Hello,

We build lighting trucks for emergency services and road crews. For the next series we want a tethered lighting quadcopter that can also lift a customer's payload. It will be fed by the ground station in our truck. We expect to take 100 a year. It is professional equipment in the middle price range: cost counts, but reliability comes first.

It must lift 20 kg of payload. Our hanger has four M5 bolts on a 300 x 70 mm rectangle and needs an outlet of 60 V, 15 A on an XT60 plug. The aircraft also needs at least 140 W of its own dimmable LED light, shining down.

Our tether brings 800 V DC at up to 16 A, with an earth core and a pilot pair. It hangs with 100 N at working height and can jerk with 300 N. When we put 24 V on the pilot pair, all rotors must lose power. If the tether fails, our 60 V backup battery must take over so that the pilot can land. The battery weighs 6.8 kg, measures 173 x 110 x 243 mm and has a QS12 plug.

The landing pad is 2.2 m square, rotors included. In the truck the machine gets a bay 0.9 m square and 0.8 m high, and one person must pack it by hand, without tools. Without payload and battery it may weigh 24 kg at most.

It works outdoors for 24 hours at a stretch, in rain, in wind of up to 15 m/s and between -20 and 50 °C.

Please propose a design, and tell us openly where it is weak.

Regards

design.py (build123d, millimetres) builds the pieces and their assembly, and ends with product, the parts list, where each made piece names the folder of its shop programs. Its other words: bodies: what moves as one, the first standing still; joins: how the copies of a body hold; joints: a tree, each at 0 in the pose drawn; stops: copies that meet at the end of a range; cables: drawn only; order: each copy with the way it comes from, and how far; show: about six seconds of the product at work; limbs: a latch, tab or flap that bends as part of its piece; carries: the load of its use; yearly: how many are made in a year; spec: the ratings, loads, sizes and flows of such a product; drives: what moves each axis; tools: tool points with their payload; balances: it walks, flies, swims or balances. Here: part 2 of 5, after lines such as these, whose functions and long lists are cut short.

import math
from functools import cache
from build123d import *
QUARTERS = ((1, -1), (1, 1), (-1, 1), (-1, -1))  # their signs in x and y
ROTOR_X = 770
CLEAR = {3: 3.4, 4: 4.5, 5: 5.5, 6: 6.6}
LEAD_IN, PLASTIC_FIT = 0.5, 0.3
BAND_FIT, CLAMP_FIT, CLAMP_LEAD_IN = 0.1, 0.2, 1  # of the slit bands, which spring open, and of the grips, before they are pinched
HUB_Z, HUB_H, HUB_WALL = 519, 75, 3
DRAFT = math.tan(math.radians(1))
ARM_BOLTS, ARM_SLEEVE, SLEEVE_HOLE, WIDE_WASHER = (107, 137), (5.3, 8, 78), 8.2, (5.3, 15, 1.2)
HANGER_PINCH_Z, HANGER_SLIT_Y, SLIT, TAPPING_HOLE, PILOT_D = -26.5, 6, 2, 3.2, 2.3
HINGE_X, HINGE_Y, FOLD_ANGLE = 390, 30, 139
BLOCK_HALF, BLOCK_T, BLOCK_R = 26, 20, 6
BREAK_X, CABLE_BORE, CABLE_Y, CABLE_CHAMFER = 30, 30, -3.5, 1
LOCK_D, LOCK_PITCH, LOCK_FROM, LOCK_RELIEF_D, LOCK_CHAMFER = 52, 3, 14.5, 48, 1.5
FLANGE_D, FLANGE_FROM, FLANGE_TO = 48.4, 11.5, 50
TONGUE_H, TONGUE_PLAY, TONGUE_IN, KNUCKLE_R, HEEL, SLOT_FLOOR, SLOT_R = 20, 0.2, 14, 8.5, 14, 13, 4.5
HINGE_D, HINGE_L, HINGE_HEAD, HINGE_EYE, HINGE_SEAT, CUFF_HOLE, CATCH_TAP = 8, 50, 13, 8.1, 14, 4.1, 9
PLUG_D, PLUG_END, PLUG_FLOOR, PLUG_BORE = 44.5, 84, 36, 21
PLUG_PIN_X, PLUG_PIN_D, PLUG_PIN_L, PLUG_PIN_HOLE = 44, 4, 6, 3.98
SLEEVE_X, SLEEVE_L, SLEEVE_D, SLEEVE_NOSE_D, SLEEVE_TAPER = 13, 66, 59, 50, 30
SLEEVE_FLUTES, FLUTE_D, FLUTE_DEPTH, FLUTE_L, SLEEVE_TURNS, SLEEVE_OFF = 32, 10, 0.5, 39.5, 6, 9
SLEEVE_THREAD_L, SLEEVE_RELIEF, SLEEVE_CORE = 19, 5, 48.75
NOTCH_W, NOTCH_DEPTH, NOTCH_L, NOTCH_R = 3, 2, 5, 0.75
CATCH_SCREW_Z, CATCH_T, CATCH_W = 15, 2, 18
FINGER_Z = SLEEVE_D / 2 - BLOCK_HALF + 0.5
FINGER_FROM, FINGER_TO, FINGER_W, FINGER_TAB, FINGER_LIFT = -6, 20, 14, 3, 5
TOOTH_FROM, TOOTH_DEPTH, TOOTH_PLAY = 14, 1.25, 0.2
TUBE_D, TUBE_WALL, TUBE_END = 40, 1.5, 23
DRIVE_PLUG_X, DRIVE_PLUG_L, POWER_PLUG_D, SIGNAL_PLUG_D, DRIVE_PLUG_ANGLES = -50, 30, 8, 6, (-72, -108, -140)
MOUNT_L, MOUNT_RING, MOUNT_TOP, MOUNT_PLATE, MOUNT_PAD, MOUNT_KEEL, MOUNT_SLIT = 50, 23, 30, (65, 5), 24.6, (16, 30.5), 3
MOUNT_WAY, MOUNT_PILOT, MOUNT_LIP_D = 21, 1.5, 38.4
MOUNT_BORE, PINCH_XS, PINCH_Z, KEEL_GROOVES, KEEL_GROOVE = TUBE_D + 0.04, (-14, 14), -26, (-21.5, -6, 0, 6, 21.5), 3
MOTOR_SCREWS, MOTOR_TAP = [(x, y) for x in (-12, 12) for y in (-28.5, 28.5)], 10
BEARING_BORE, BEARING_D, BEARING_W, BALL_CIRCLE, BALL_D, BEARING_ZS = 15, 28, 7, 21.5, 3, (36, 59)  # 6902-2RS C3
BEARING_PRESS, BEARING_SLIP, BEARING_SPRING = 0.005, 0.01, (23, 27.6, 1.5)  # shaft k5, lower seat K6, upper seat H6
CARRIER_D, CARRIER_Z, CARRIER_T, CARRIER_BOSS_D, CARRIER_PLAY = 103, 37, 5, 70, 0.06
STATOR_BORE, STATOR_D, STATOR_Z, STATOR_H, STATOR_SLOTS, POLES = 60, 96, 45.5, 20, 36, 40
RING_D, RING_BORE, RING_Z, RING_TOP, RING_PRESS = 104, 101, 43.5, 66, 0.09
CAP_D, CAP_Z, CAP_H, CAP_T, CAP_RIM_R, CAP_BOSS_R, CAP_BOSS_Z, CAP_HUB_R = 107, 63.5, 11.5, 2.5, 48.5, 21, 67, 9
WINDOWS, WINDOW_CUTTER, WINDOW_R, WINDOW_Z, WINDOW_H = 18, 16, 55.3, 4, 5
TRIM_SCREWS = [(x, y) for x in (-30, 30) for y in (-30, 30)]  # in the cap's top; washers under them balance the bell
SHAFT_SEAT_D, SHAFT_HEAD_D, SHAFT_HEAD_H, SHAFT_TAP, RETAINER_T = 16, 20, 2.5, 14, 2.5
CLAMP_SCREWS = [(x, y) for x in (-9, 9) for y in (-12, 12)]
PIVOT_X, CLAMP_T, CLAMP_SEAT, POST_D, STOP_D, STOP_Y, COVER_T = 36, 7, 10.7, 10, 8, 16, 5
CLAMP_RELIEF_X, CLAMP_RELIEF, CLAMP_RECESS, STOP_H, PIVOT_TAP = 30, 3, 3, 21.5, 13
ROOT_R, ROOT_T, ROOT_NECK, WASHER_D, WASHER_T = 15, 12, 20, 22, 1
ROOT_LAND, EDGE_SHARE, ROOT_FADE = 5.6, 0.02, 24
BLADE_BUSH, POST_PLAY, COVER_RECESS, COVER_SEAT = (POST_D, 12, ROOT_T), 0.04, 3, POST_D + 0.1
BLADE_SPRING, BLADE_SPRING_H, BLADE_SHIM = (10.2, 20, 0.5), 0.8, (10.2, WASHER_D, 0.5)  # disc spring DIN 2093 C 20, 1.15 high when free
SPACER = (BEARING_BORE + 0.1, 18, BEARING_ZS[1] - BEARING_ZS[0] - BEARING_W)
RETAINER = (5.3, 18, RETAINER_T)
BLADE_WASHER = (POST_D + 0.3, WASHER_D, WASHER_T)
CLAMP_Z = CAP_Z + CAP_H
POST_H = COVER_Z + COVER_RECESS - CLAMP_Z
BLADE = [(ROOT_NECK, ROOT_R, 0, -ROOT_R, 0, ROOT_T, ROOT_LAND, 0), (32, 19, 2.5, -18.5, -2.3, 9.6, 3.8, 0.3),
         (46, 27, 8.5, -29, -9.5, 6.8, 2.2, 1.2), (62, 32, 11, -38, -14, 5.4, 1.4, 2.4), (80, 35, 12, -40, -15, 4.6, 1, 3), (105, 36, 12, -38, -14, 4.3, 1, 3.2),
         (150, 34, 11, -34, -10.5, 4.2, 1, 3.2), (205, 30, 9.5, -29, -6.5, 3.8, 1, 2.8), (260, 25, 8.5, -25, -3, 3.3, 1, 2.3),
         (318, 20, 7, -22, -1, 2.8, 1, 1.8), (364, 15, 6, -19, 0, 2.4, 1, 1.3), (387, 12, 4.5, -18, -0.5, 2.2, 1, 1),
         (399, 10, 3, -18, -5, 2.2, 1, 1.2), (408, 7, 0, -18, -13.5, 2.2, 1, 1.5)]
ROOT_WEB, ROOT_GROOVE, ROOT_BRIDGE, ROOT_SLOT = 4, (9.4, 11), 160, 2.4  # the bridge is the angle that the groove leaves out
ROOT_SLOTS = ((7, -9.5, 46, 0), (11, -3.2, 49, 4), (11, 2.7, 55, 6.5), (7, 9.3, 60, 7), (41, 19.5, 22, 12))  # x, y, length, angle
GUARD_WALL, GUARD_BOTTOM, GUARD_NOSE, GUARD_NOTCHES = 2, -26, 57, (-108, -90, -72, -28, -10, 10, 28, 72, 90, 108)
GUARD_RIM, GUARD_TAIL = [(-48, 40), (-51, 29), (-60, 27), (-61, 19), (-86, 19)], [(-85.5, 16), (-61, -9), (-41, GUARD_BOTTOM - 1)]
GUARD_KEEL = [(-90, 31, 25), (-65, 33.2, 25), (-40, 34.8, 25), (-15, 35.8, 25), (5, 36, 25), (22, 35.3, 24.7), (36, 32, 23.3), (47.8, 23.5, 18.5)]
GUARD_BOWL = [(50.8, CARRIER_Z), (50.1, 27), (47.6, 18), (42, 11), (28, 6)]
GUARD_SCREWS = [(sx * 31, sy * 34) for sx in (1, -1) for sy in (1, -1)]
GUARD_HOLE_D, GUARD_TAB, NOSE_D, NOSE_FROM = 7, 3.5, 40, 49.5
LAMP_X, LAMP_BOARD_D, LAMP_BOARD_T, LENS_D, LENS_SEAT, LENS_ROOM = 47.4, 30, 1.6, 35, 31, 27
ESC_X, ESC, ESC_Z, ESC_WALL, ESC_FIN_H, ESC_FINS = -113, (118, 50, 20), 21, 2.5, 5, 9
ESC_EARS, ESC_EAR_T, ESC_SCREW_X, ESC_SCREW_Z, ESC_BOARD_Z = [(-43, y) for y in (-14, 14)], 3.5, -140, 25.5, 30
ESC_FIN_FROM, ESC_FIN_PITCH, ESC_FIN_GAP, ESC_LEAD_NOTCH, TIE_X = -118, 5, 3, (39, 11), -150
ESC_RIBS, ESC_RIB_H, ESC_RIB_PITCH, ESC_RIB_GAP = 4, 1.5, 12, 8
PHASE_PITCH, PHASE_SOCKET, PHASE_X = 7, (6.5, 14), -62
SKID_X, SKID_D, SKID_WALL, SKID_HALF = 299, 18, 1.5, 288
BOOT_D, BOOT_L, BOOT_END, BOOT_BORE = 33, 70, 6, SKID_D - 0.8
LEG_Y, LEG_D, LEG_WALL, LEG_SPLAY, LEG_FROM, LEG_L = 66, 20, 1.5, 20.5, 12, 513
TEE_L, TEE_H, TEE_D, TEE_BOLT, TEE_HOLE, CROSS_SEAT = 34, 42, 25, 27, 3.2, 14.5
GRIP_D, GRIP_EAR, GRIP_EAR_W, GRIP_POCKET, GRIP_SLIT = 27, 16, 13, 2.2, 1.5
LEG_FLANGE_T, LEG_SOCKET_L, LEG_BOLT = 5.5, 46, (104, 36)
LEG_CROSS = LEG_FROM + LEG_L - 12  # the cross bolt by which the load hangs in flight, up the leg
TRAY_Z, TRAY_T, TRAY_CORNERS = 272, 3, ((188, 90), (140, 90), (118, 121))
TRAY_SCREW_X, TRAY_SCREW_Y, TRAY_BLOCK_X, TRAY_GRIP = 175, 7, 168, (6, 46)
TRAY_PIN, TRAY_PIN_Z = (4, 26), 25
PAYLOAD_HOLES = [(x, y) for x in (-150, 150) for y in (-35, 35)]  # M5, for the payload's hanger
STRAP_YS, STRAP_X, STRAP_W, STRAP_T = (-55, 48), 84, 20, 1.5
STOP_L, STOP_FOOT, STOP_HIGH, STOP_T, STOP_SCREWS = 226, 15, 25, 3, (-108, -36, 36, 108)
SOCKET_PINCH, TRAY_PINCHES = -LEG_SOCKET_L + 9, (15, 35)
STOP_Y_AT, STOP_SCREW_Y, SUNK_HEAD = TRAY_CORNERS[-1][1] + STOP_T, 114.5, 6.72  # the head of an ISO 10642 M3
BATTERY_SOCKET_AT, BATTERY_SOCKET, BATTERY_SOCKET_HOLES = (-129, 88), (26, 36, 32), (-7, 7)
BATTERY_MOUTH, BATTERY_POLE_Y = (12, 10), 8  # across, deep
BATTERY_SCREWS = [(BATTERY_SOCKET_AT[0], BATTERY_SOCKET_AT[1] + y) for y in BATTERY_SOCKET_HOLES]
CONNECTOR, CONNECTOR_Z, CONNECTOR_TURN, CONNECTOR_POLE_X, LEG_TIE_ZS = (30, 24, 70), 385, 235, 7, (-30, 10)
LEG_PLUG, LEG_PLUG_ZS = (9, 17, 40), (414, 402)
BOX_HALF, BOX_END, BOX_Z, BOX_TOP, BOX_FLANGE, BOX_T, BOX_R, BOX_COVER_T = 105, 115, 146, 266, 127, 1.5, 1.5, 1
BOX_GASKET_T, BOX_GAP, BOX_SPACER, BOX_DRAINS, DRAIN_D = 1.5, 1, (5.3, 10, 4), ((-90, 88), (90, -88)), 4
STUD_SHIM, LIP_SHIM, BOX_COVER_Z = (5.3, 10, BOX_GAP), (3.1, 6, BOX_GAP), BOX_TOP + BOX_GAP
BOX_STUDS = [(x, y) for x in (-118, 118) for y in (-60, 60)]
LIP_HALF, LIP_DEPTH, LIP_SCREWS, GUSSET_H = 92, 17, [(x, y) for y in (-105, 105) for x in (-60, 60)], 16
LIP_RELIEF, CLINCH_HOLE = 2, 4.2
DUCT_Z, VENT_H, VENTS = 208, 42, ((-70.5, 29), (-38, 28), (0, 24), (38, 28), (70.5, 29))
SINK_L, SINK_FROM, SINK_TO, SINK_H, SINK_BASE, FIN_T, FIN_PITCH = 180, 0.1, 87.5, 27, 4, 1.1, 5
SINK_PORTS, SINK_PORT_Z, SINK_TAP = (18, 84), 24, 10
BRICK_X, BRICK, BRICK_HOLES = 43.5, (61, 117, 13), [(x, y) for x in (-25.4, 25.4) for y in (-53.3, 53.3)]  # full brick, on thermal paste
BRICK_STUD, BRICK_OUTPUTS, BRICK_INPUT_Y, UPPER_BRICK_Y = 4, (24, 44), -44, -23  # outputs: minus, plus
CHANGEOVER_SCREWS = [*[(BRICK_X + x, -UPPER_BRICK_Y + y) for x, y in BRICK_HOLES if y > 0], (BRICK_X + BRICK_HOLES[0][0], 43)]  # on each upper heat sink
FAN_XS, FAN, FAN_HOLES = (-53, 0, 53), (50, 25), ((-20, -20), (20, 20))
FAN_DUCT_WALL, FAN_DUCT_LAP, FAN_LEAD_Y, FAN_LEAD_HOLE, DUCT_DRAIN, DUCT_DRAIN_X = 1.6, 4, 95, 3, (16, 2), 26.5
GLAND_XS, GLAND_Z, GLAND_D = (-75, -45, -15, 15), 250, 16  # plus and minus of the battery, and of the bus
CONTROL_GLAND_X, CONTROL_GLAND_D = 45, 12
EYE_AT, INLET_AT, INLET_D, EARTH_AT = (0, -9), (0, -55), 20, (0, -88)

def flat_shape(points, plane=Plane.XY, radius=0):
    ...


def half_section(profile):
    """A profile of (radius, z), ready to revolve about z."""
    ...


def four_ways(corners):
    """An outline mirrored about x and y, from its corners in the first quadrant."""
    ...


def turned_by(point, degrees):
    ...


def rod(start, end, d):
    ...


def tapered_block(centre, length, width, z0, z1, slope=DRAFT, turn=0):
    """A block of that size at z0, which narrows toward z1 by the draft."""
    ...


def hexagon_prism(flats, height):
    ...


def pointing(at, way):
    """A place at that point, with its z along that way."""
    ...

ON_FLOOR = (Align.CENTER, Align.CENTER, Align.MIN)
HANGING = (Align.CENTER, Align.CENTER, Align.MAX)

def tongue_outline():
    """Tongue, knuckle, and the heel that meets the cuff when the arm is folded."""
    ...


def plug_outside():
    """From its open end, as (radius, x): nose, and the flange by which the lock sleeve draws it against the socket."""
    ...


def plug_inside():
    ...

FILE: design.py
def make_hinge_plug():
    """The fitting on the outer tube, in the same frame as the socket. Its eye has play on the bolt, so that the butt faces close."""
    with BuildPart() as plug:
        extrude(tongue_outline(), TONGUE_H / 2, both=True)
        revolve(flat_shape([(FLANGE_FROM, FLANGE_D / 2), (BREAK_X, FLANGE_D / 2), (BREAK_X, 2 * HINGE_Y), (FLANGE_FROM, 2 * HINGE_Y)], Plane.XZ), Axis.X, mode=Mode.SUBTRACT)
        revolve(flat_shape([(x, r) for r, x in [*plug_outside(), *plug_inside()[::-1]]], Plane.XZ), Axis.X)
        add(rod((0, HINGE_Y, -TONGUE_H), (0, HINGE_Y, TONGUE_H), HINGE_EYE), mode=Mode.SUBTRACT)
        add(rod((PLUG_PIN_X, 0, -TUBE_D), (PLUG_PIN_X, 0, TUBE_D), PLUG_PIN_HOLE), mode=Mode.SUBTRACT)
    return plug.part


def sleeve_bore():
    """From its mouth: thread M52 x 3, its relief, the bore over the plug's flange, the shoulder behind that flange, and the nose."""
    r, core, nose = LOCK_D / 2, SLEEVE_CORE / 2, PLUG_D / 2 + 0.1
    relief, shoulder = SLEEVE_THREAD_L + SLEEVE_RELIEF, FLANGE_TO - SLEEVE_X
    return [(r + LEAD_IN, 0), (r, LEAD_IN), (r, SLEEVE_THREAD_L), (r + 0.2, SLEEVE_THREAD_L), (r + 0.2, relief), (core, relief), (core, shoulder),
            (nose + 0.2, shoulder), (nose, shoulder + 0.2), (nose, SLEEVE_L)]


def sleeve_skin():
    r = SLEEVE_D / 2
    return [(SLEEVE_NOSE_D / 2 - 1, SLEEVE_L), (SLEEVE_NOSE_D / 2, SLEEVE_L - 1), (r, SLEEVE_L - SLEEVE_TAPER), (r, LEAD_IN), (r - LEAD_IN, 0)]


def make_lock_sleeve():
    """A union nut: it screws onto the socket and clamps the plug to it. Each flute ends in a square notch for the catch."""
    with BuildPart() as sleeve:
        revolve(half_section([*sleeve_bore(), *sleeve_skin()]), Axis.Z)
        with PolarLocations(SLEEVE_D / 2 - FLUTE_DEPTH + FLUTE_D / 2, SLEEVE_FLUTES):
            Cylinder(FLUTE_D / 2, FLUTE_L, align=ON_FLOOR, mode=Mode.SUBTRACT)
        with BuildSketch(), PolarLocations(SLEEVE_D / 2, SLEEVE_FLUTES):
            RectangleRounded(2 * NOTCH_DEPTH, NOTCH_W, NOTCH_R)
        extrude(amount=NOTCH_L, mode=Mode.SUBTRACT)
    return sleeve.part


def make_sleeve_catch():
    """A pawl. Its tooth rides over the sleeve's notches as that is tightened, and blocks it the other way until the tab is lifted. Origin on the socket's side."""
    tip, under, top = SLEEVE_D / 2 - TOOTH_DEPTH - BLOCK_HALF, FINGER_Z, FINGER_Z + CATCH_T
    back, flank = -CATCH_W / 2, NOTCH_W / 2 - TOOTH_PLAY
    with BuildPart() as catch:
        with BuildSketch():
            RectangleRounded(CATCH_W, 2 * CATCH_SCREW_Z + 10, 3)
            with Locations((0, CATCH_SCREW_Z), (0, -CATCH_SCREW_Z)):
                Circle(CLEAR[3] / 2, mode=Mode.SUBTRACT)
        extrude(amount=CATCH_T)
        tab = [(FINGER_TO + FINGER_TAB, z + FINGER_TAB / 2) for z in (top, under)]
        finger = [(back, CATCH_T), (back, top), (FINGER_TO, top), *tab, (FINGER_TO, under), (FINGER_FROM, under), (FINGER_FROM, CATCH_T)]
        extrude(flat_shape(finger, Plane.XZ), FINGER_W / 2, both=True)
        loft([flat_shape([(TOOTH_FROM, flank - wide), (TOOTH_FROM + long, flank - wide), (TOOTH_FROM + long, flank), (TOOTH_FROM, flank)], Plane.XY.offset(z))
              for z, wide, long in ((tip, 1.2, 2.5), (under, 3.5, 4.8))])
    return catch.part


def make_outer_tube():
    """Origin on the rotor axis."""
    start = HINGE_X + PLUG_FLOOR - ROTOR_X
    with BuildPart() as tube:
        add(rod((start, 0, 0), (TUBE_END, 0, 0), TUBE_D))
        add(rod((start, 0, 0), (TUBE_END, 0, 0), TUBE_D - 2 * TUBE_WALL), mode=Mode.SUBTRACT)
        add([rod(a, b, d) for a, b, d in outer_tube_holes()], mode=Mode.SUBTRACT)
    return tube.part


def outer_tube_holes():
    r, pin = TUBE_D / 2, HINGE_X + PLUG_PIN_X - ROTOR_X
    return [((pin, 0, r), (pin, 0, -r), PLUG_PIN_D + 0.1), ((0, r, 0), (0, -r, 0), 4.1)]


def make_drive_plug(d):
    """A mated pair of slim plugs in a lead of the drive. It passes every bore of the arm, and lies in the end of the tube."""
    r, middle = d / 2, DRIVE_PLUG_L / 2
    with BuildPart() as plug:
        revolve(half_section([(0, 0), (r - 1, 0), (r, 3), (r, middle - 0.3), (r - 0.5, middle), (r, middle + 0.3), (r, DRIVE_PLUG_L - 3), (r - 1, DRIVE_PLUG_L), (0, DRIVE_PLUG_L)]), Axis.Z)
    return plug.part


# ======== Drive

def mount_section():
    """The motor mount's profile across the arm: ring, keel, and two walls with rails. Between these pass the leads, and the air for the motor's hub."""
    half, under, top = MOUNT_PLATE[0] / 2, MOUNT_TOP - MOUNT_PLATE[1], MOUNT_TOP + MOUNT_PILOT
    side = [(0, -6), (MOUNT_PAD, -6), (MOUNT_PAD, under), (half, under), (half, top), (MOUNT_WAY + 4, top), (MOUNT_WAY, under), (MOUNT_WAY, 14), (0, 14)]
    with BuildSketch() as section:
        Circle(MOUNT_RING)
        for s in (1, -1):
            Polygon(*[(s * y, z) for y, z in side][::s], align=None)
        with Locations((0, -MOUNT_KEEL[1] + 6)):
            RectangleRounded(MOUNT_KEEL[0], 12, 1)
        Circle(MOUNT_LIP_D / 2, mode=Mode.SUBTRACT)
    return section.sketch


def make_motor_mount():
    """The tube butts on a lip at its outer end; the stator carrier sits in a recess of its rails."""
    keel = MOUNT_KEEL[0] / 2
    with BuildPart() as mount:
        extrude(Plane.YZ * mount_section(), MOUNT_L / 2, both=True)
        r, end = MOUNT_BORE / 2, MOUNT_L / 2
        revolve(flat_shape([(-end, 0), (TUBE_END, 0), (TUBE_END, r), (LEAD_IN - end, r), (-end, r + LEAD_IN)]), Axis.X, mode=Mode.SUBTRACT)
        add(rod((0, 0, MOUNT_TOP), (0, 0, MOUNT_TOP + MOUNT_PILOT), CARRIER_BOSS_D), mode=Mode.SUBTRACT)
        Box(MOUNT_L, MOUNT_SLIT, MOUNT_KEEL[1], align=HANGING, mode=Mode.SUBTRACT)
        with Locations(*[(x, 0, -MOUNT_KEEL[1]) for x in KEEL_GROOVES]):
            Box(KEEL_GROOVE, 2 * keel + 2, KEEL_GROOVE, align=ON_FLOOR, mode=Mode.SUBTRACT)
        add([rod((*at, MOUNT_TOP), (*at, MOUNT_TOP - MOUNT_PLATE[1]), CLEAR[4]) for at in MOTOR_SCREWS], mode=Mode.SUBTRACT)
        add(rod((0, -MOUNT_PAD, 0), (0, MOUNT_PAD, 0), 4), mode=Mode.SUBTRACT)
        for x in PINCH_XS:
            add([rod((x, keel, PINCH_Z), (x, 0, PINCH_Z), CLEAR[4]), rod((x, 0, PINCH_Z), (x, -keel, PINCH_Z), 4)], mode=Mode.SUBTRACT)
    return mount.part


def carrier_outside():
    boss, seat, top = (CARRIER_BOSS_D - CARRIER_PLAY) / 2, STATOR_BORE / 2 - 0.02, BEARING_ZS[1] + BEARING_W
    return [(boss - LEAD_IN, MOUNT_TOP), (boss, MOUNT_TOP + LEAD_IN), (boss, CARRIER_Z), (CARRIER_D / 2, CARRIER_Z), (CARRIER_D / 2, CARRIER_Z + CARRIER_T),
            (seat + 2, CARRIER_Z + CARRIER_T), (seat + 2, STATOR_Z), (seat, STATOR_Z), (seat, top - 2 - LEAD_IN), (seat - LEAD_IN, top - 2), (17, top - 2), (17, top)]


def carrier_inside():
    """The lower bearing takes the lift against the land; the upper one slides in its seat, on a wave spring."""
    upper, lower, land = (BEARING_D + BEARING_SLIP) / 2, (BEARING_D - BEARING_PRESS) / 2, BEARING_D / 2 - 1.5
    top, spring_seat, shoulder = BEARING_ZS[1] + BEARING_W, BEARING_ZS[1] - BEARING_SPRING[2], BEARING_ZS[0] + BEARING_W
    return [(upper + LEAD_IN, top), (upper, top - LEAD_IN), (upper, spring_seat), (land, spring_seat), (land, shoulder),
            (lower, shoulder), (lower, MOUNT_TOP + LEAD_IN), (lower + LEAD_IN, MOUNT_TOP)]


def carrier_vents():
    """Air ways between the spokes, and through the flange for the air and the phase leads."""
    with BuildSketch() as vents:
        for radius, width, middle, span in [(22, 9, a, 26) for a in range(0, 360, 60)] + [(39.5, 7, a, 18) for a in (0, 180)] + [(39.5, 7, a, 44) for a in (90, 270)]:
            SlotArc(Edge.make_circle(radius, start_angle=middle - span / 2, end_angle=middle + span / 2), width)
    return vents.sketch


def make_stator_carrier():
    """Origin on the rotor axis, at the height of the arm's axis; so are the other pieces of the motor."""
    with BuildPart() as carrier:
        revolve(half_section([*carrier_outside(), *carrier_inside()]), Axis.Z)
        extrude(carrier_vents(), CLAMP_Z, mode=Mode.SUBTRACT)
        add([rod((*at, MOUNT_TOP), (*at, MOUNT_TOP + MOTOR_TAP), 4) for at in MOTOR_SCREWS], mode=Mode.SUBTRACT)
        add([rod((*at, CARRIER_Z), (*at, CARRIER_Z + CARRIER_T), 3) for at in GUARD_SCREWS + ESC_EARS], mode=Mode.SUBTRACT)
    return carrier.part


def make_stator_core():
    with BuildPart() as core:
        with BuildSketch(Plane.XY.offset(STATOR_Z)):
            Circle(STATOR_D / 2)
            Circle(STATOR_BORE / 2, mode=Mode.SUBTRACT)
            for k in range(STATOR_SLOTS):
                slot = ((33, -1.4), (46.5, -2.55), (46.5, -0.8), (49, -0.8), (49, 0.8), (46.5, 0.8), (46.5, 2.55), (33, 1.4))
                Polygon(*[turned_by(p, (k + 0.5) * 360 / STATOR_SLOTS) for p in slot], align=None, mode=Mode.SUBTRACT)
        extrude(amount=STATOR_H)
    return core.part


def make_stator_winding():
    with BuildPart() as winding:
        with Locations((0, 0, STATOR_Z + STATOR_H / 2)), PolarLocations(39.8, STATOR_SLOTS):
            Box(12.4, 5.5, STATOR_H + 5)
            Box(12.4, 3.1, STATOR_H, mode=Mode.SUBTRACT)
        revolve(half_section([(32.6, STATOR_Z - 2.5), (34.6, STATOR_Z - 2.5), (34.6, STATOR_Z - 0.5), (32.6, STATOR_Z - 0.5)]), Axis.Z)
    return winding.part


def make_magnet_set():
    r = RING_BORE / 2 - 0.03
    with BuildPart() as magnets:
        with BuildSketch(Plane.XY.offset(STATOR_Z)):
            Circle(r)
            Circle(STATOR_D / 2 + 0.5, mode=Mode.SUBTRACT)
            with PolarLocations(STATOR_D / 2 + 0.8, POLES):
                Rectangle(2, 1.2, mode=Mode.SUBTRACT)
        extrude(amount=STATOR_H)
    return magnets.part


def ring_profile():
    r, bore = RING_D / 2, RING_BORE / 2
    return [(bore, RING_Z), (r, RING_Z), (r, RING_TOP - 0.3), (r - 0.3, RING_TOP), (bore, RING_TOP)]


def make_rotor_ring():
    with BuildPart() as ring:
        revolve(half_section(ring_profile()), Axis.Z)
    return ring.part


def cap_outside():
    r = CAP_D / 2
    return [(r, CAP_Z), (r, CLAMP_Z - 0.8), (r - 0.8, CLAMP_Z)]


def ring_seat():
    """In the cap's skirt, from its mouth."""
    r = (RING_D - RING_PRESS) / 2
    return [(r + 0.3, CAP_Z), (r, CAP_Z + 0.3), (r, RING_TOP)]


def make_bell_cap():
    inner_ring, under = BEARING_ZS[1] + BEARING_W, CLAMP_Z - CAP_T
    inside = [(SHAFT_SEAT_D / 2, CLAMP_Z), (SHAFT_SEAT_D / 2, inner_ring), (CAP_HUB_R, inner_ring), (CAP_HUB_R, CAP_BOSS_Z), (CAP_BOSS_R, CAP_BOSS_Z),
              (CAP_BOSS_R, under), (CAP_RIM_R, under), (CAP_RIM_R, RING_TOP), *ring_seat()[::-1]]
    with BuildPart() as cap:
        revolve(half_section([*cap_outside(), *inside]), Axis.Z)
        with Locations((0, 0, CAP_Z + WINDOW_Z)), PolarLocations(WINDOW_R, WINDOWS):
            Cylinder(WINDOW_CUTTER / 2, WINDOW_H, align=ON_FLOOR, mode=Mode.SUBTRACT)
        add([rod((*at, CAP_Z), (*at, CLAMP_Z), d) for places, d in ((CLAMP_SCREWS, 4), (TRIM_SCREWS, 3)) for at in places], mode=Mode.SUBTRACT)
    return cap.part


def shaft_outside():
    r, seat, head, foot = (BEARING_BORE + BEARING_PRESS) / 2, SHAFT_SEAT_D / 2 + 0.02, SHAFT_HEAD_D / 2 - 0.02, BEARING_ZS[0] + 0.3
    step = BEARING_ZS[1] + BEARING_W + 0.5
    return [(r - LEAD_IN, foot), (r, foot + LEAD_IN), (r, step), (seat, step + 1), (seat, CLAMP_Z),
            (head, CLAMP_Z), (head, CLAMP_Z + SHAFT_HEAD_H - LEAD_IN), (head - LEAD_IN, CLAMP_Z + SHAFT_HEAD_H)]


def make_motor_shaft():
    outside = shaft_outside()
    foot, top = outside[0][1], outside[-1][1]
    with BuildPart() as shaft:
        revolve(half_section([*outside, (0, top), (0, foot + SHAFT_TAP), (2.5, foot + SHAFT_TAP), (2.5, foot)]), Axis.Z)
    return shaft.part


def ring_of(bore, outside, thick):
    with BuildPart() as ring:
        Cylinder(outside / 2, thick, align=ON_FLOOR)
        Cylinder(bore / 2, thick, align=ON_FLOOR, mode=Mode.SUBTRACT)
    return ring.part


def make_bearing_spacer():
    return ring_of(*SPACER)


def make_shaft_retainer():
    return ring_of(*RETAINER)


def make_blade_washer():
    return ring_of(*BLADE_WASHER)


def make_blade_spring():
    """Under the root, so that the blade's lift bears on the solid cover. Its 225 N give a drag of 0.9 N m, and 0.2 mm of swelling or wear leave 0.5 to 1.1."""
    bore, outside, thick = BLADE_SPRING
    with BuildPart() as spring:
        revolve(half_section([(outside / 2, 0), (outside / 2, thick), (bore / 2, BLADE_SPRING_H), (bore / 2, BLADE_SPRING_H - thick)]), Axis.Z)
    return spring.part


def stop_pins():
    return [(sx * (PIVOT_X - ROOT_R - STOP_D / 2), sy * STOP_Y) for sx in (1, -1) for sy in (1, -1)]


def make_blade_clamp():
    """Origin on the bell's top face."""
    with BuildPart() as clamp:
        with BuildSketch() as base:
            SlotCenterToCenter(2 * PIVOT_X, WASHER_D + 3)
            RectangleRounded(2 * (PIVOT_X - ROOT_R) + 1, 2 * STOP_Y + STOP_D + 1, STOP_D / 2 + 0.5)
            fillet([v for v in base.vertices() if abs(v.X) < PIVOT_X - 1 and abs(v.Y) < STOP_Y - 1], 3.2)
        extrude(amount=CLAMP_T)
        with Locations((PIVOT_X, 0), (-PIVOT_X, 0)):
            Cylinder(WASHER_D / 2 + 1, CLAMP_SEAT, align=ON_FLOOR)
            Cylinder((POST_D - POST_PLAY) / 2, POST_H, align=ON_FLOOR)
            with Locations((0, 0, POST_H)):
                Cylinder(2.5, PIVOT_TAP, align=HANGING, mode=Mode.SUBTRACT)
        chamfer(clamp.edges().group_by(Axis.Z)[-1].sort_by(SortBy.RADIUS)[-2:], LEAD_IN)
        with Locations(*stop_pins()):
            Cylinder(STOP_D / 2, STOP_H, align=ON_FLOOR)
        with Locations(*[(s * (CLAMP_RELIEF_X + 15), 0) for s in (1, -1)]):
            Box(30, 40, CLAMP_RELIEF, align=ON_FLOOR, mode=Mode.SUBTRACT)
        Cylinder(SHAFT_HEAD_D / 2, CLAMP_RECESS, align=ON_FLOOR, mode=Mode.SUBTRACT)
        with Locations(*CLAMP_SCREWS):
            Cylinder(CLEAR[4] / 2, CLAMP_T, align=ON_FLOOR, mode=Mode.SUBTRACT)
    return clamp.part


def make_clamp_cover():
    """Ties the two posts together. The pivot screws draw it hard onto their ends, with 5 N m; only the disc springs press on the roots."""
    pivots = ((PIVOT_X, 0), (-PIVOT_X, 0))
    with BuildPart() as cover:
        with BuildSketch() as shape:
            Rectangle(2 * PIVOT_X, 17)
            with Locations(*pivots):
                Circle(WASHER_D / 2 + 2)
            fillet([v for v in shape.vertices() if abs(v.X) < PIVOT_X - 1 and abs(v.Y) > 1], 8)
            with Locations(*pivots):
                Circle(CLEAR[5] / 2, mode=Mode.SUBTRACT)
            with Locations((13, 0), (-13, 0)):
                SlotOverall(20, 7, mode=Mode.SUBTRACT)
        extrude(amount=COVER_T)
        with Locations(*pivots):
            Cylinder(COVER_SEAT / 2, COVER_RECESS, align=ON_FLOOR, mode=Mode.SUBTRACT)
    return cover.part


def aerofoil(x, lead_y, lead_z, trail_y, trail_z, thick, land, camber):
    """One station of the blade, with a narrow land at each edge for the mould's parting. Near the root it fills out to the root's own section, so that no step notches the neck."""
    blunt = max(0, 1 - (x - ROOT_NECK) / ROOT_FADE) ** 2
    shape = ((EDGE_SHARE, 0.25), (0.06, 0.5), (0.16, 0.84), (0.32, 1), (0.55, 0.86), (0.8, 0.46), (1 - EDGE_SHARE, 0.05))
    rises = [(0, 0), *[(u, full + blunt * (1 - full)) for u, full in shape], (1, 0)]
    upper, lower = ([Vector(x, lead_y + (trail_y - lead_y) * u, lead_z + (trail_z - lead_z) * u + camber * 4 * u * (1 - u) + s * (land + (thick - land) * full) / 2)
                     for u, full in rises] for s in (1, -1))
    skins = [Edge.make_spline(skin[1:-1], parameters=[u ** 0.8 for u, _ in shape]) for skin in (upper, lower)]
    lead, trail = (Wire.make_polygon([upper[near], upper[end], lower[end], lower[near]], close=False).edges() for near, end in ((1, 0), (-2, -1)))
    return Face(Wire([skins[0], *trail, skins[1], *lead]))


@cache
def blade_form():
    with BuildPart() as blade:
        with BuildSketch():
            Circle(ROOT_R)
            Rectangle(ROOT_NECK, 2 * ROOT_R, align=(Align.MIN, Align.CENTER))
        extrude(amount=ROOT_T / 2, both=True)
        for face in (0, -1):
            rim = blade.faces().sort_by(Axis.Z)[face]
            chamfer([e for e in rim.edges() if e.center().X < ROOT_NECK - 1], 2 * ROOT_R * EDGE_SHARE, (ROOT_T - ROOT_LAND) / 2, reference=rim)
        loft([aerofoil(*station) for station in BLADE])
        Cylinder(BLADE_BUSH[1] / 2, ROOT_T, mode=Mode.SUBTRACT)
    return blade.part


def root_groove(s):
    """A horseshoe round the bush, in the upper or the lower face. It is open toward the blade, where the root keeps its full height against the flapping."""
    (inner, outer), floor, mouth = ROOT_GROOVE, ROOT_WEB / 2, ROOT_T / 2 + 1
    with BuildPart() as groove:
        with BuildSketch(Plane.XY.offset(s * mouth)):
            SlotArc(Edge.make_circle((inner + outer) / 2, start_angle=ROOT_BRIDGE / 2, end_angle=360 - ROOT_BRIDGE / 2), outer - inner)
        extrude(amount=s * (floor - mouth), taper=math.degrees(math.atan(DRAFT)))
        fillet(groove.faces().sort_by(Axis((0, 0, 0), (0, 0, s)))[0].edges(), 0.6)
    return groove.part


@cache
def neck_slots():
    """Fanned under the neck, along the blade's pull, up to an even skin."""
    with BuildPart() as slots:
        for x, y, length, angle in ROOT_SLOTS:
            for z in (-16, 12):
                with BuildSketch(Plane.XY.offset(z)), Locations(Pos(x, y) * Rot(0, 0, angle) * Pos(length / 2, 0)):
                    SlotCenterToCenter(length, ROOT_SLOT - 1.2 * DRAFT * z)
            loft(ruled=True)
        add(blade_form().moved(Pos(0, 0, 0.5 - ROOT_WEB)), mode=Mode.INTERSECT)
    return slots.part


@cache
def make_blade_ccw():
    """Origin on its pivot."""
    # The blades of a rotor are weighed and paired within 0.2 g
    with BuildPart() as blade:
        add(blade_form())
        add([root_groove(1), root_groove(-1), neck_slots()], mode=Mode.SUBTRACT)
    return blade.part


def make_blade_cw():
    with BuildPart() as blade:
        add(make_blade_ccw().mirror(Plane.XZ))
    return blade.part


@cache
def guard_form(wall):
    """The guard as a solid, that far under its skin: keel along the tube, bowl under the motor, nose for the lamp."""
    top = CARRIER_Z + bool(wall)
    with BuildPart() as form:
        for x, above, below in GUARD_KEEL:
            with BuildSketch(Plane.YZ.offset(x - wall * (x == GUARD_KEEL[-1][0]))) as section:
                Polygon((wall - below, GUARD_BOTTOM + wall), (below - wall, GUARD_BOTTOM + wall), (above - wall, top), (wall - above, top), align=None)
                fillet(section.vertices().group_by(Axis.Y)[0], 11 - wall)
        loft()
        front = GUARD_KEEL[-1][0] - wall
        extrude(flat_shape([(front - 1.3, GUARD_BOTTOM - 1), (70, GUARD_BOTTOM - 1), (70, 40), (front - 0.1, 40)], Plane.XZ), 40, both=True, mode=Mode.SUBTRACT)
        with BuildSketch(Plane.XZ):
            with BuildLine():
                rim = Spline(*[(r - wall, z + wall * k / 4 if k else top) for k, (r, z) in enumerate(GUARD_BOWL)])
                Polyline(rim @ 1, (0, (rim @ 1).Y), (0, top), rim @ 0)
            make_face()
        revolve(axis=Axis.Z)
        if not wall:
            r = NOSE_D / 2
            revolve(flat_shape([(38, 0), (38, 25.5), (45, 25), (NOSE_FROM, r + 0.1), (GUARD_NOSE - 0.6, r), (GUARD_NOSE, r - 0.6), (GUARD_NOSE, 0)]), Axis.X)
    return form.part


def guard_scallops(width, z0, z1, slope):
    """Round-ended ways to the guard's four screws, of that width at z0."""
    with BuildPart() as scallops:
        for x, y in GUARD_SCREWS:
            for z in (z0, z1):
                with BuildSketch(Plane.XY.offset(z)), Locations((x * 1.1, y * 1.1)):
                    SlotCenterToCenter(math.hypot(x, y) / 5, width + 2 * slope * abs(z - z0), rotation=math.degrees(math.atan2(y, x)))
            loft(ruled=True)
    return scallops.part

def guard_side(rim=GUARD_RIM):
    """What the guard keeps of its form, seen from the side."""
    return extrude(flat_shape([(60, 40), *rim, *GUARD_TAIL, (60, GUARD_BOTTOM - 1)], Plane.XZ), 60, both=True, mode=Mode.PRIVATE)


@cache
def guard_room():
    """Its inside, between the bosses of the screws."""
    with BuildPart() as room:
        add(guard_form(GUARD_WALL))
        add(guard_scallops(10.6, CARRIER_Z + 2, 2, DRAFT), mode=Mode.SUBTRACT)
    return room.part


def guard_vents():
    """Notches round the rim, and the window for the mount's keel."""
    notches = [Box(8, 8, 4, mode=Mode.PRIVATE).moved(Rot(0, 0, a) * Pos(50, 0, CARRIER_Z)) for a in GUARD_NOTCHES]
    return [*notches, tapered_block((0, 0), MOUNT_L + 3, 27, GUARD_BOTTOM + 4, GUARD_BOTTOM - 1)]


def guard_screw_ways():
    return [*guard_scallops(7, CARRIER_Z - GUARD_TAB, 0, DRAFT).solids(), *[rod((*at, CARRIER_Z - 5), (*at, CARRIER_Z), CLEAR[3]) for at in GUARD_SCREWS]]


def guard_side_hole(s):
    """The key's way to a locating screw."""
    return rod((0, s * MOUNT_PAD, 0), (0, s * 80, 0), GUARD_HOLE_D)


def guard_lamp_seat():
    return [rod((LAMP_X, 0, 0), (GUARD_NOSE, 0, 0), LENS_SEAT), rod((43, 0, 0), (LAMP_X, 0, 0), LAMP_BOARD_D - 4)]


def make_motor_guard():
    with BuildPart() as guard:
        add(guard_form(0))
        add(guard_room(), mode=Mode.SUBTRACT)
        add(guard_side(), mode=Mode.INTERSECT)
        add([*guard_vents(), *guard_screw_ways(), guard_side_hole(1), guard_side_hole(-1), *guard_lamp_seat()], mode=Mode.SUBTRACT)
    return guard.part


def make_lamp_board():
    with BuildPart() as board:
        Cylinder(LAMP_BOARD_D / 2, LAMP_BOARD_T, align=ON_FLOOR)
    return board.part


def lens_profile():
    """From the lamp board's face outward."""
    r, flange = LENS_SEAT / 2 - 0.1, GUARD_NOSE - LAMP_X - LAMP_BOARD_T
    return [(0, flange - 1), (LENS_ROOM / 2, flange - 1), (LENS_ROOM / 2, 0), (r - 0.3, 0), (r, 0.3), (r, flange),
            (LENS_D / 2, flange), (LENS_D / 2, flange + 1.5), (LENS_D / 2 - 1.5, flange + 3), (0, flange + 3)]


def make_lamp_lens():
    with BuildPart() as lens:
        revolve(half_section(lens_profile()), Axis.Z)
    return lens.part


def rib_gaps():
    """Across the low end of the controller's roof, by their x."""
    return [ESC_FIN_FROM - ESC_RIB_GAP / 2 - k * ESC_RIB_PITCH for k in range(ESC_RIBS + 1)]


def make_controller_housing():
    """The speed controller's finned case, in the motor's frame."""
    length, width, height = ESC
    top, end = ESC_Z + height, ESC_X + length / 2
    with BuildPart() as housing:
        with BuildSketch(Plane.XY.offset(ESC_Z)), Locations((ESC_X, 0)):
            RectangleRounded(length, width, 6)
        extrude(amount=height + ESC_FIN_H)
        with Locations((ESC_FIN_FROM, 0, top + ESC_RIB_H)):
            Box(length, width, ESC_FIN_H, align=(Align.MAX, Align.CENTER, Align.MIN), mode=Mode.SUBTRACT)
        with Locations(*[(x, 0, top) for x in rib_gaps()]):
            Box(ESC_RIB_GAP, width, ESC_FIN_H, align=ON_FLOOR, mode=Mode.SUBTRACT)
        with Locations((ESC_FIN_FROM, 0, top)), GridLocations(0, ESC_FIN_PITCH, 1, ESC_FINS):
            Box(length, ESC_FIN_GAP, ESC_FIN_H, align=(Align.MIN, Align.CENTER, Align.MIN), mode=Mode.SUBTRACT)
        with BuildSketch(Plane.XY.offset(CARRIER_Z)) as ears:
            with Locations((ESC_X, 0)):
                RectangleRounded(length, width, 6)
            for x, y in ESC_EARS:
                s = math.copysign(1, y)
                Polygon(*[(end - 8, y - s * 4.5), (x + 4.5, y - s * 4.5), (x + 4.5, y + s * 3.5), (end - 2, s * width / 2), (end - 8, s * width / 2)][::int(s)], align=None)
            fillet([v for v in ears.vertices() if v.X > end + 1], 4)
            fillet([v for v in ears.vertices() if abs(v.X - end) < 0.01 and abs(v.Y) < 12], 4.2)
            with Locations(*ESC_EARS):
                Circle(CLEAR[3] / 2, mode=Mode.SUBTRACT)
        extrude(amount=-ESC_EAR_T)
        with BuildSketch(Plane.XY.offset(ESC_Z)), Locations((ESC_X, 0)):
            RectangleRounded(length - 2 * ESC_WALL, width - 2 * ESC_WALL, 4.5)
        extrude(amount=height - ESC_WALL, mode=Mode.SUBTRACT)
        with Locations((end, 0, ESC_Z)):
            Box(10, *ESC_LEAD_NOTCH, align=ON_FLOOR, mode=Mode.SUBTRACT)
        add(rod((ESC_SCREW_X, -width, ESC_SCREW_Z), (ESC_SCREW_X, width, ESC_SCREW_Z), TAPPING_HOLE), mode=Mode.SUBTRACT)
    return housing.part


def make_controller_tray():
    length, width = ESC[0] - 2 * ESC_WALL - 0.4, ESC[1] - 2 * ESC_WALL - 0.4
    with BuildPart() as tray:
        with BuildSketch(Plane.XY.offset(ESC_Z)), Locations((ESC_X, 0)):
            RectangleRounded(length, width, 4.5)
        extrude(amount=2)
        with Locations((ESC_SCREW_X, 0, ESC_Z)):
            Box(8, width + 0.4, 8, align=ON_FLOOR)
        with Locations((TIE_X, 0, ESC_Z)):
            Box(14, 30, 8, align=HANGING)
            Box(10, 30, 5, align=ON_FLOOR)
        add(rod((TIE_X - 10, 0, 0), (TIE_X + 10, 0, 0), TUBE_D), mode=Mode.SUBTRACT)
        add(tie_band(TUBE_D / 2 - 0.1, 2.4, 1.8, 5.4).moved(Pos(TIE_X, 0, 0)), mode=Mode.SUBTRACT)
        add([rod((ESC_SCREW_X, s * 30, ESC_SCREW_Z), (ESC_SCREW_X, s * 13, ESC_SCREW_Z), PILOT_D) for s in (1, -1)], mode=Mode.SUBTRACT)
    return tray.part


def tie_band(r, rise, thick, width):
    """A band round a tube along x, lifted over its top by rise."""
    with BuildPart() as band:
        with BuildSketch(Plane.YZ), Locations((0, rise / 2)):
            SlotCenterToCenter(rise, 2 * (r + thick), rotation=90)
            SlotCenterToCenter(rise, 2 * r, rotation=90, mode=Mode.SUBTRACT)
        extrude(amount=width / 2, both=True)
    return band.part


def make_controller_tie():
    with BuildPart() as tie:
        add(tie_band(TUBE_D / 2, 2.3, 1.3, 4.8))
        with Locations((0, 0, -TUBE_D / 2 - 0.6)):
            Box(7, 8, 5.5, align=HANGING)
    return tie.part


def make_speed_controller():
    """Its transistors lie against the housing's roof; capacitors at the inner end, and the sockets of the motor's leads at the outer."""
    roof, (socket_d, socket_l) = ESC_Z + ESC[2] - ESC_WALL, PHASE_SOCKET
    with BuildPart() as board:
        with Locations((ESC_X, 0, ESC_BOARD_Z)):
            Box(ESC[0] - 12, ESC[1] - 10, 2, align=ON_FLOOR)
        with Locations((ESC_X + 18, 0, ESC_BOARD_Z + 2)):
            with GridLocations(11, 14, 6, 2):
                Box(9, 11, 3, align=ON_FLOOR)
            with Locations((0, 0, 3)):
                Box(68, 30, roof - ESC_BOARD_Z - 5, align=ON_FLOOR)
        add([rod((ESC_X - 50, y, ESC_BOARD_Z + 4.5), (ESC_X - 24, y, ESC_BOARD_Z + 4.5), 7) for y in (-12, -4, 4, 12)])
        add([rod((PHASE_X - socket_l, y, ESC_BOARD_Z - 3), (PHASE_X, y, ESC_BOARD_Z - 3), socket_d) for y in (-PHASE_PITCH, 0, PHASE_PITCH)])
    return board.part


# ======== Landing gear and tray

def leg_holes():
    """As (height, diameter): for the bolts of tee and socket, and for the pin that sets the tray clamp and carries it."""
    return [(z - LEG_FROM, d) for z, d in ((TEE_BOLT, TEE_HOLE), (LEG_CROSS, TEE_HOLE), (along_leg(TRAY_Z + TRAY_T) + TRAY_PIN_Z, TRAY_PIN[0]))]


def make_leg():
    with BuildPart() as leg:
        add(ring_of(LEG_D - 2 * LEG_WALL, LEG_D, LEG_L))
        add([rod((0, -LEG_D, z), (0, LEG_D, z), d) for z, d in leg_holes()], mode=Mode.SUBTRACT)
    return leg.part


def make_skid():
    with BuildPart() as skid:
        add(rod((0, -SKID_HALF, 0), (0, SKID_HALF, 0), SKID_D))
        add(rod((0, -SKID_HALF, 0), (0, SKID_HALF, 0), SKID_D - 2 * SKID_WALL), mode=Mode.SUBTRACT)
        add([rod((-SKID_D, y, 0), (SKID_D, y, 0), TEE_HOLE) for y in (-LEG_Y, LEG_Y)], mode=Mode.SUBTRACT)
    return skid.part


def make_skid_boot():
    r = BOOT_D / 2
    with BuildPart() as boot:
        Cylinder(r, BOOT_L, align=ON_FLOOR)
        fillet(boot.edges().filter_by(GeomType.CIRCLE), 2.5)
        with Locations((0, 0, BOOT_END)):
            Cylinder(BOOT_BORE / 2, BOOT_L, align=ON_FLOOR, mode=Mode.SUBTRACT)
    return boot.part


def make_skid_tee():
    """Origin on the skid's axis; z runs up the leg."""
    with BuildPart() as tee:
        add(rod((0, -TEE_L / 2, 0), (0, TEE_L / 2, 0), TEE_D - 1))
        add(rod((0, 0, 0), (0, 0, TEE_H), TEE_D + 0.4))
        add([rod((0, 0, TEE_H - 4), (0, 0, TEE_H), TEE_D + 2.4), *[rod((0, s * (TEE_L / 2 - 3), 0), (0, s * TEE_L / 2, 0), TEE_D + 0.6) for s in (1, -1)]])
        add([rod((-CROSS_SEAT, 0, 0), (CROSS_SEAT, 0, 0), 8), rod((0, -CROSS_SEAT, TEE_BOLT), (0, CROSS_SEAT, TEE_BOLT), 8)])
        add([rod((0, -TEE_L, 0), (0, TEE_L, 0), SKID_D + PLASTIC_FIT), rod((0, 0, LEG_FROM), (0, 0, TEE_H), LEG_D + PLASTIC_FIT)], mode=Mode.SUBTRACT)
        add([rod((-20, 0, 0), (20, 0, 0), TEE_HOLE), rod((0, -20, TEE_BOLT), (0, 20, TEE_BOLT), TEE_HOLE)], mode=Mode.SUBTRACT)
    return tee.part


def leg_grip(start, end, screws):
    """A sleeve on the leg with ears on its outer side, still without its bore, slit and screw holes. z runs up the leg."""
    with BuildPart() as grip:
        add(rod((0, 0, start), (0, 0, end), GRIP_D))
        with BuildSketch(Plane.XZ):
            for z in screws:
                with Locations((GRIP_EAR - 4, z)):
                    SlotCenterToCenter(8, 12)
        extrude(amount=GRIP_EAR_W / 2 + GRIP_POCKET, both=True)
    return grip.part


def leg_grip_cuts(mouth, end, slit_to, screws):
    """The leg enters at mouth."""
    r, start = (LEG_D + CLAMP_FIT) / 2, mouth - 15
    with BuildPart() as bore:
        revolve(half_section([(0, start), (r + CLAMP_LEAD_IN, start), (r + CLAMP_LEAD_IN, mouth), (r, mouth + CLAMP_LEAD_IN), (r, end), (0, end)]), Axis.Z)
    slit = Solid.make_box(30, GRIP_SLIT, slit_to - start, Plane((0, -GRIP_SLIT / 2, start)))
    holes = [rod((GRIP_EAR, -15, z), (GRIP_EAR, 15, z), CLEAR[4]) for z in screws]
    seats = [hexagon_prism(7.4, 9).moved(pointing((GRIP_EAR, s * GRIP_EAR_W / 2, z), (0, s, 0))) for z in screws for s in (1, -1)]
    return [bore.part, slit, *holes, *seats]


def leg_x(z):
    return SKID_X - (z - BOOT_D / 2) * math.tan(math.radians(LEG_SPLAY))


def along_leg(z):
    return (z - BOOT_D / 2) / math.cos(math.radians(LEG_SPLAY))


LEAN = Rot(0, -LEG_SPLAY, 0)


def leg_socket_bolts():
    """In the hub's frame, for the rear right leg."""
    return [*[turned_by((x, 0), 45) for x in ARM_BOLTS], LEG_BOLT]


@cache
def make_leg_socket_right():
    """Origin where the leg's axis meets the hub's underside."""
    holes = [(x - leg_x(HUB_Z), y - LEG_Y) for x, y in leg_socket_bolts()]
    top, cross = LEG_FROM + LEG_L - along_leg(HUB_Z), LEG_CROSS - along_leg(HUB_Z)
    with BuildPart() as socket:
        with BuildSketch() as flange:
            with Locations(*holes):
                Circle(8)
            with Locations((2, 0)):
                Circle(16)
            make_hull()
            for at, d in zip(holes, (ARM_SLEEVE[1] + PLASTIC_FIT, ARM_SLEEVE[1] + PLASTIC_FIT, CLEAR[5])):
                with Locations(at):
                    Circle(d / 2, mode=Mode.SUBTRACT)
        extrude(amount=-LEG_FLANGE_T)
        add(leg_grip(-LEG_SOCKET_L, 6, [SOCKET_PINCH]).moved(LEAN))
        add(rod((0, -CROSS_SEAT, cross), (0, CROSS_SEAT, cross), 8).moved(LEAN))
        extrude(flat_shape([(-26, -1), (0, -1), (4, -38)], Plane.XZ), 2.5, both=True)
        Box(80, 80, 20, align=ON_FLOOR, mode=Mode.SUBTRACT)
        for cut in [*leg_grip_cuts(-LEG_SOCKET_L, top, -18, [SOCKET_PINCH]), rod((0, -GRIP_D, cross), (0, GRIP_D, cross), TEE_HOLE)]:
            add(cut.moved(LEAN), mode=Mode.SUBTRACT)
    return socket.part


def make_leg_socket_left():
    with BuildPart() as socket:
        add(make_leg_socket_right().mirror(Plane.XZ))
    return socket.part


def make_tray_clamp():
    """Origin where the leg's axis meets the tray's upper face."""
    x0 = leg_x(TRAY_Z + TRAY_T)
    with BuildPart() as clamp:
        add(leg_grip(*TRAY_GRIP, TRAY_PINCHES).moved(LEAN))
        extrude(flat_shape([(TRAY_BLOCK_X - x0, 0), (-13, 0), (-6, 6), (-17, 36), (TRAY_BLOCK_X - x0, 35)], Plane.XZ), 12.5, both=True)
        for cut in [*leg_grip_cuts(TRAY_GRIP[0], 60, 60, TRAY_PINCHES), rod((0, -GRIP_D, TRAY_PIN_Z), (0, GRIP_D, TRAY_PIN_Z), CLEAR[TRAY_PIN[0]])]:
            add(cut.moved(LEAN), mode=Mode.SUBTRACT)
        add([rod((TRAY_SCREW_X - x0, y, 0), (TRAY_SCREW_X - x0, y, 11), 5) for y in (-TRAY_SCREW_Y, TRAY_SCREW_Y)], mode=Mode.SUBTRACT)
    return clamp.part


def tray_screws():
    return [(sx * TRAY_SCREW_X, sy * LEG_Y + dy) for sx, sy in QUARTERS for dy in (-TRAY_SCREW_Y, TRAY_SCREW_Y)]


def make_tray():
    with BuildPart() as tray:
        with BuildSketch():
            add(flat_shape(four_ways(TRAY_CORNERS), radius=10))
            for places, d in ((tray_screws(), CLEAR[4]), (BOX_STUDS + PAYLOAD_HOLES, CLEAR[5]), ([(x, STOP_SCREW_Y) for x in STOP_SCREWS] + BATTERY_SCREWS, CLEAR[3])):
                with Locations(*places):
                    Circle(d / 2, mode=Mode.SUBTRACT)
            with Locations(*[(s * x, y) for s in (1, -1) for x in (STRAP_X, 99) for y in (*STRAP_YS, -3)], *[(s * x, 0) for s in (1, -1) for x in (0, 112, 128)][1:]):
                SlotOverall(STRAP_W + 5, 4, rotation=90, mode=Mode.SUBTRACT)
            for s in (1, -1):
                with Locations((s * 40, 18), (s * 40, -7)):
                    SlotOverall(54, 4, rotation=s * 25, mode=Mode.SUBTRACT)
        extrude(amount=TRAY_T)
        with Locations(*[(x, STOP_SCREW_Y, TRAY_T) for x in STOP_SCREWS]):
            CounterSinkHole(CLEAR[3] / 2, SUNK_HEAD / 2, counter_sink_angle=90)
    return tray.part


def make_battery_stop():
    """Its foot lies under the tray, so that the battery meets the bare upright. Origin under the middle of its heel; it is turned round on the tray."""
    with BuildPart() as stop:
        extrude(flat_shape([(0, 0), (STOP_FOOT, 0), (STOP_FOOT, STOP_T), (STOP_T, STOP_T), (STOP_T, STOP_HIGH), (0, STOP_HIGH)], Plane.YZ), STOP_L / 2, both=True)
        add([rod((x, STOP_Y_AT - STOP_SCREW_Y, 0), (x, STOP_Y_AT - STOP_SCREW_Y, STOP_T), 3) for x in STOP_SCREWS], mode=Mode.SUBTRACT)
    return stop.part


def make_battery_strap():
    """A slack loop of hook-and-loop webbing through two slots of the tray. Origin on the tray's underside."""
    under, lying = -STRAP_T / 2 - 0.05, TRAY_T + STRAP_T / 2 + 0.05
    path = [(-STRAP_X, under), (STRAP_X, under), (STRAP_X, 12), (STRAP_X - 10, 21), (48, 19), (18, lying), (-8, lying), (-40, 13), (-STRAP_X + 9, 18), (-STRAP_X, 10)]
    with BuildPart() as strap:
        with BuildSketch(Plane.XZ) as loop:
            Polygon(*path, align=None)
            fillet(loop.vertices().filter_by(lambda v: v.Y > 0), 12)
            fillet(loop.vertices().filter_by(lambda v: v.Y < 0), 1.2)
            middle = loop.face()
            offset(amount=STRAP_T / 2)
            add(offset(middle, -STRAP_T / 2, mode=Mode.PRIVATE), mode=Mode.SUBTRACT)
        extrude(amount=STRAP_W / 2, both=True)
    return strap.part


def make_battery_socket():
    """Its mouths face up, so that the plug goes in beside the strapped battery; its leads leave at the rear."""
    (across, deep), top = BATTERY_MOUTH, BATTERY_SOCKET[2]
    with BuildPart() as socket:
        Box(*BATTERY_SOCKET, align=ON_FLOOR)
        fillet(socket.edges().filter_by(Axis.Z), 4)
        chamfer(socket.edges().group_by(Axis.Z)[-1], 2)
        add([rod((0, s * BATTERY_POLE_Y, top), (0, s * BATTERY_POLE_Y, top - deep), across) for s in (1, -1)], mode=Mode.SUBTRACT)
        add([rod((0, y, 0), (0, y, 7), 3) for y in BATTERY_SOCKET_HOLES], mode=Mode.SUBTRACT)
    return socket.part


def beside_the_leg(size):
    """A case that lies against the leg, on its +y side."""
    with BuildPart() as case:
        with Locations((0, LEG_D / 2 + size[1] / 2, 0)):
            Box(*size)
        fillet(case.edges().filter_by(Axis.Z), 3)
    return case.part


def make_bus_connector():
    """A mated pair, at which the hub's leads are parted from the converter's."""
    with BuildPart() as pair:
        add(beside_the_leg(CONNECTOR))
        with Locations((0, LEG_D / 2 + CONNECTOR[1] / 2, 0)):
            Box(CONNECTOR[0] + 2, CONNECTOR[1] + 2, 0.6, mode=Mode.SUBTRACT)
            Box(CONNECTOR[0] - 4, CONNECTOR[1] - 4, 0.6)
    return pair.part


def make_leg_plug():
    return beside_the_leg(LEG_PLUG)


def make_leg_tie(*cases):
    """A cable tie round the leg and those cases, each a size and a turn about the leg."""
    with BuildPart() as tie:
        with BuildSketch() as loop:
            Circle(LEG_D / 2 + 0.02)
            for size, turn in cases:
                with Locations(turned_by((0, LEG_D / 2 + size[1] / 2), turn)):
                    RectangleRounded(size[0] + 0.04, size[1] + 0.04, 3, rotation=turn)
            make_hull()
            inside = loop.face()
            offset(amount=1.2)
            add(inside, mode=Mode.SUBTRACT)
            with Locations((0, LEG_D / 2 + cases[0][0][1] + 3.5)):
                Rectangle(7, 5.5)
        extrude(amount=2.4, both=True)
    return tie.part


# ======== Converter, in the craft's own frame

def folded_strip(points, plane):
    """A strip of the box's sheet along those middle points, bent at its inside radius."""
    with BuildSketch(plane) as strip:
        with BuildLine():
            FilletPolyline(*points, radius=BOX_R + BOX_T / 2)
        trace(line_width=BOX_T)
    return strip.sketch


def make_box_shell():
    # Its seams with the end panels, and their bend reliefs, are closed with sealant
    side, floor, top = BOX_HALF - BOX_T / 2, BOX_Z + BOX_T / 2, BOX_TOP - BOX_T / 2
    with BuildPart() as shell:
        extrude(folded_strip([(-BOX_FLANGE, top), (-side, top), (-side, floor), (side, floor), (side, top), (BOX_FLANGE, top)], Plane.XZ), BOX_END, both=True)
        add([rod((*at, BOX_TOP - BOX_T), (*at, BOX_TOP), CLEAR[5]) for at in BOX_STUDS], mode=Mode.SUBTRACT)
        add([rod((*at, BOX_Z), (*at, BOX_Z + BOX_T), d) for at, d in box_floor_holes()], mode=Mode.SUBTRACT)
    return shell.part


def box_floor_holes():
    return [*[(at, CLEAR[3]) for at in LIP_SCREWS], *[(at, DRAIN_D) for at in BOX_DRAINS], (EYE_AT, CLEAR[6]), (EARTH_AT, CLEAR[4]), (INLET_AT, INLET_D + 0.3)]


def make_box_cover():
    with BuildPart() as cover:
        with BuildSketch(Plane.XY.offset(BOX_COVER_Z)):
            RectangleRounded(2 * BOX_FLANGE, 2 * (BOX_END + BOX_T), 2)
            for places, d in ((BOX_STUDS, CLEAR[5]), (LIP_SCREWS, CLEAR[3])):
                with Locations(*places):
                    Circle(d / 2, mode=Mode.SUBTRACT)
        extrude(amount=BOX_COVER_T)
    return cover.part


def make_box_gasket():
    # Foam, squeezed by a third; the shims that it holds at the screws set the gap
    with BuildPart() as gasket:
        with BuildSketch(Plane.XY.offset(BOX_TOP)):
            RectangleRounded(2 * BOX_FLANGE, 2 * (BOX_END + BOX_T), 2)
            RectangleRounded(2 * BOX_HALF, 2 * (BOX_END + BOX_T - LIP_DEPTH), 2, mode=Mode.SUBTRACT)
            for places, shim in ((BOX_STUDS, STUD_SHIM), (LIP_SCREWS, LIP_SHIM)):
                with Locations(*places):
                    Circle(shim[1] / 2 + 0.1, mode=Mode.SUBTRACT)
        extrude(amount=BOX_GASKET_T)
    return gasket.part


def panel_face(openings):
    """An end panel's flat face as (x, z), between the bends of its two lips, with a gusset under each flange of the shell."""
    low, high, bend = BOX_Z + BOX_T, BOX_TOP, BOX_R + BOX_T
    right = [(LIP_HALF, low + bend), (LIP_HALF, low + bend + 1), (LIP_HALF + LIP_RELIEF, low + bend + 1), (LIP_HALF + LIP_RELIEF, BOX_Z), (BOX_HALF, BOX_Z),
             (BOX_HALF, high - GUSSET_H - 3), (BOX_FLANGE, high - 3), (BOX_FLANGE, high), (LIP_HALF + LIP_RELIEF, high),
             (LIP_HALF + LIP_RELIEF, high - bend - 1), (LIP_HALF, high - bend - 1), (LIP_HALF, high - bend)]
    with BuildSketch() as face:
        Polygon(*right, *[(-x, z) for x, z in reversed(right)], align=None)
        add(openings, mode=Mode.SUBTRACT)
    return face.sketch


def front_openings():
    with BuildSketch() as openings:
        for x, width in VENTS:
            with Locations((x, DUCT_Z)):
                RectangleRounded(width, VENT_H, 1)
        with Locations(*sink_screws(SINK_PORTS)):
            Circle(1.6)
    return openings.sketch


def rear_openings():
    with BuildSketch() as openings:
        for x in FAN_XS:
            for k in range(-3, 4):
                with Locations((x + 6.2 * k, DUCT_Z)):
                    SlotOverall(2 * math.sqrt(23 ** 2 - (6.2 * k) ** 2), 4.2, rotation=90)
            with Locations(*[(x + dx, DUCT_Z + dz) for dx, dz in FAN_HOLES]):
                Circle(CLEAR[4] / 2)
        with Locations(*sink_screws(SINK_PORTS[1:])):
            Circle(CLEAR[3] / 2)
        with Locations(*[(-x, GLAND_Z) for x in GLAND_XS]):
            Circle(GLAND_D / 2 + 0.15)
        with Locations((-CONTROL_GLAND_X, GLAND_Z)):
            Circle(CONTROL_GLAND_D / 2 + 0.15)
        with Locations(*[(s * DUCT_DRAIN_X, DUCT_Z - SINK_H - PLASTIC_FIT + DUCT_DRAIN[1] / 2) for s in (1, -1)]):
            SlotOverall(*DUCT_DRAIN)
    return openings.sketch


def sink_screws(ports):
    return [(sx * x, DUCT_Z + sz * SINK_PORT_Z) for x in ports for sx in (1, -1) for sz in (1, -1)]


def end_panel(openings):
    """Drawn at the front; the rear panel is turned round."""
    middle, tip = -BOX_END - BOX_T / 2, -BOX_END - BOX_T + LIP_DEPTH
    with BuildPart() as panel:
        extrude(Plane.XZ.offset(BOX_END) * panel_face(openings), BOX_T, dir=(0, -1, 0))
        for z, way in ((BOX_Z + 1.5 * BOX_T, 1), (BOX_TOP - BOX_T / 2, -1)):
            extrude(folded_strip([(middle, z + way * (BOX_R + BOX_T / 2 + 0.5)), (middle, z), (tip, z)], Plane.YZ), LIP_HALF, both=True)
            add([rod((*at, z - BOX_T), (*at, z + BOX_T), CLINCH_HOLE) for at in LIP_SCREWS[:2]], mode=Mode.SUBTRACT)
    return panel.part


def make_front_panel():
    return end_panel(front_openings())


def make_rear_panel():
    return end_panel(rear_openings())


def sink_section():
    """One of the four heat sinks, as (x, z) from the middle of the air duct. With sealant in their seams, their bases and outer fins are its walls."""
    root = SINK_H - SINK_BASE
    with BuildSketch() as section:
        with Locations((SINK_FROM, root)):
            Rectangle(SINK_TO - SINK_FROM, SINK_BASE, align=Align.MIN)
        with Locations(*[(x, root) for x in SINK_PORTS]):
            Rectangle(7, 4)
        with Locations(*[(1.5 + FIN_PITCH * k, 0.5) for k in range(17)]):
            Rectangle(FIN_T, root, align=(Align.CENTER, Align.MIN))
        with Locations((SINK_TO, SINK_FROM)):
            Rectangle(FIN_T, root, align=(Align.MAX, Align.MIN))
    return section.sketch


def sink_holes(upper):
    """M3, for the panels, the earth lug and the brick. An upper sink carries the changeover module too, and is drilled alike from both ends; its spare holes lie under the brick."""
    ends = [((x, s * SINK_L / 2, SINK_PORT_Z), (x, s * (SINK_L / 2 - SINK_TAP), SINK_PORT_Z)) for x in SINK_PORTS for s in (1, -1)]
    seats = [(BRICK_X + x, y + UPPER_BRICK_Y * upper) for x, y in BRICK_HOLES]
    if upper:
        seats = sorted({(x, s * y) for x, y in seats + CHANGEOVER_SCREWS for s in (1, -1)})
    return ends + [((*at, SINK_H), (*at, SINK_H - SINK_BASE - 2)) for at in [*seats, (SINK_PORTS[1], 0)]]


def heat_sink(upper):
    with BuildPart() as sink:
        extrude(Plane.XZ * sink_section(), SINK_L / 2, both=True)
        add([rod(start, end, 3) for start, end in sink_holes(upper)], mode=Mode.SUBTRACT)
    return sink.part
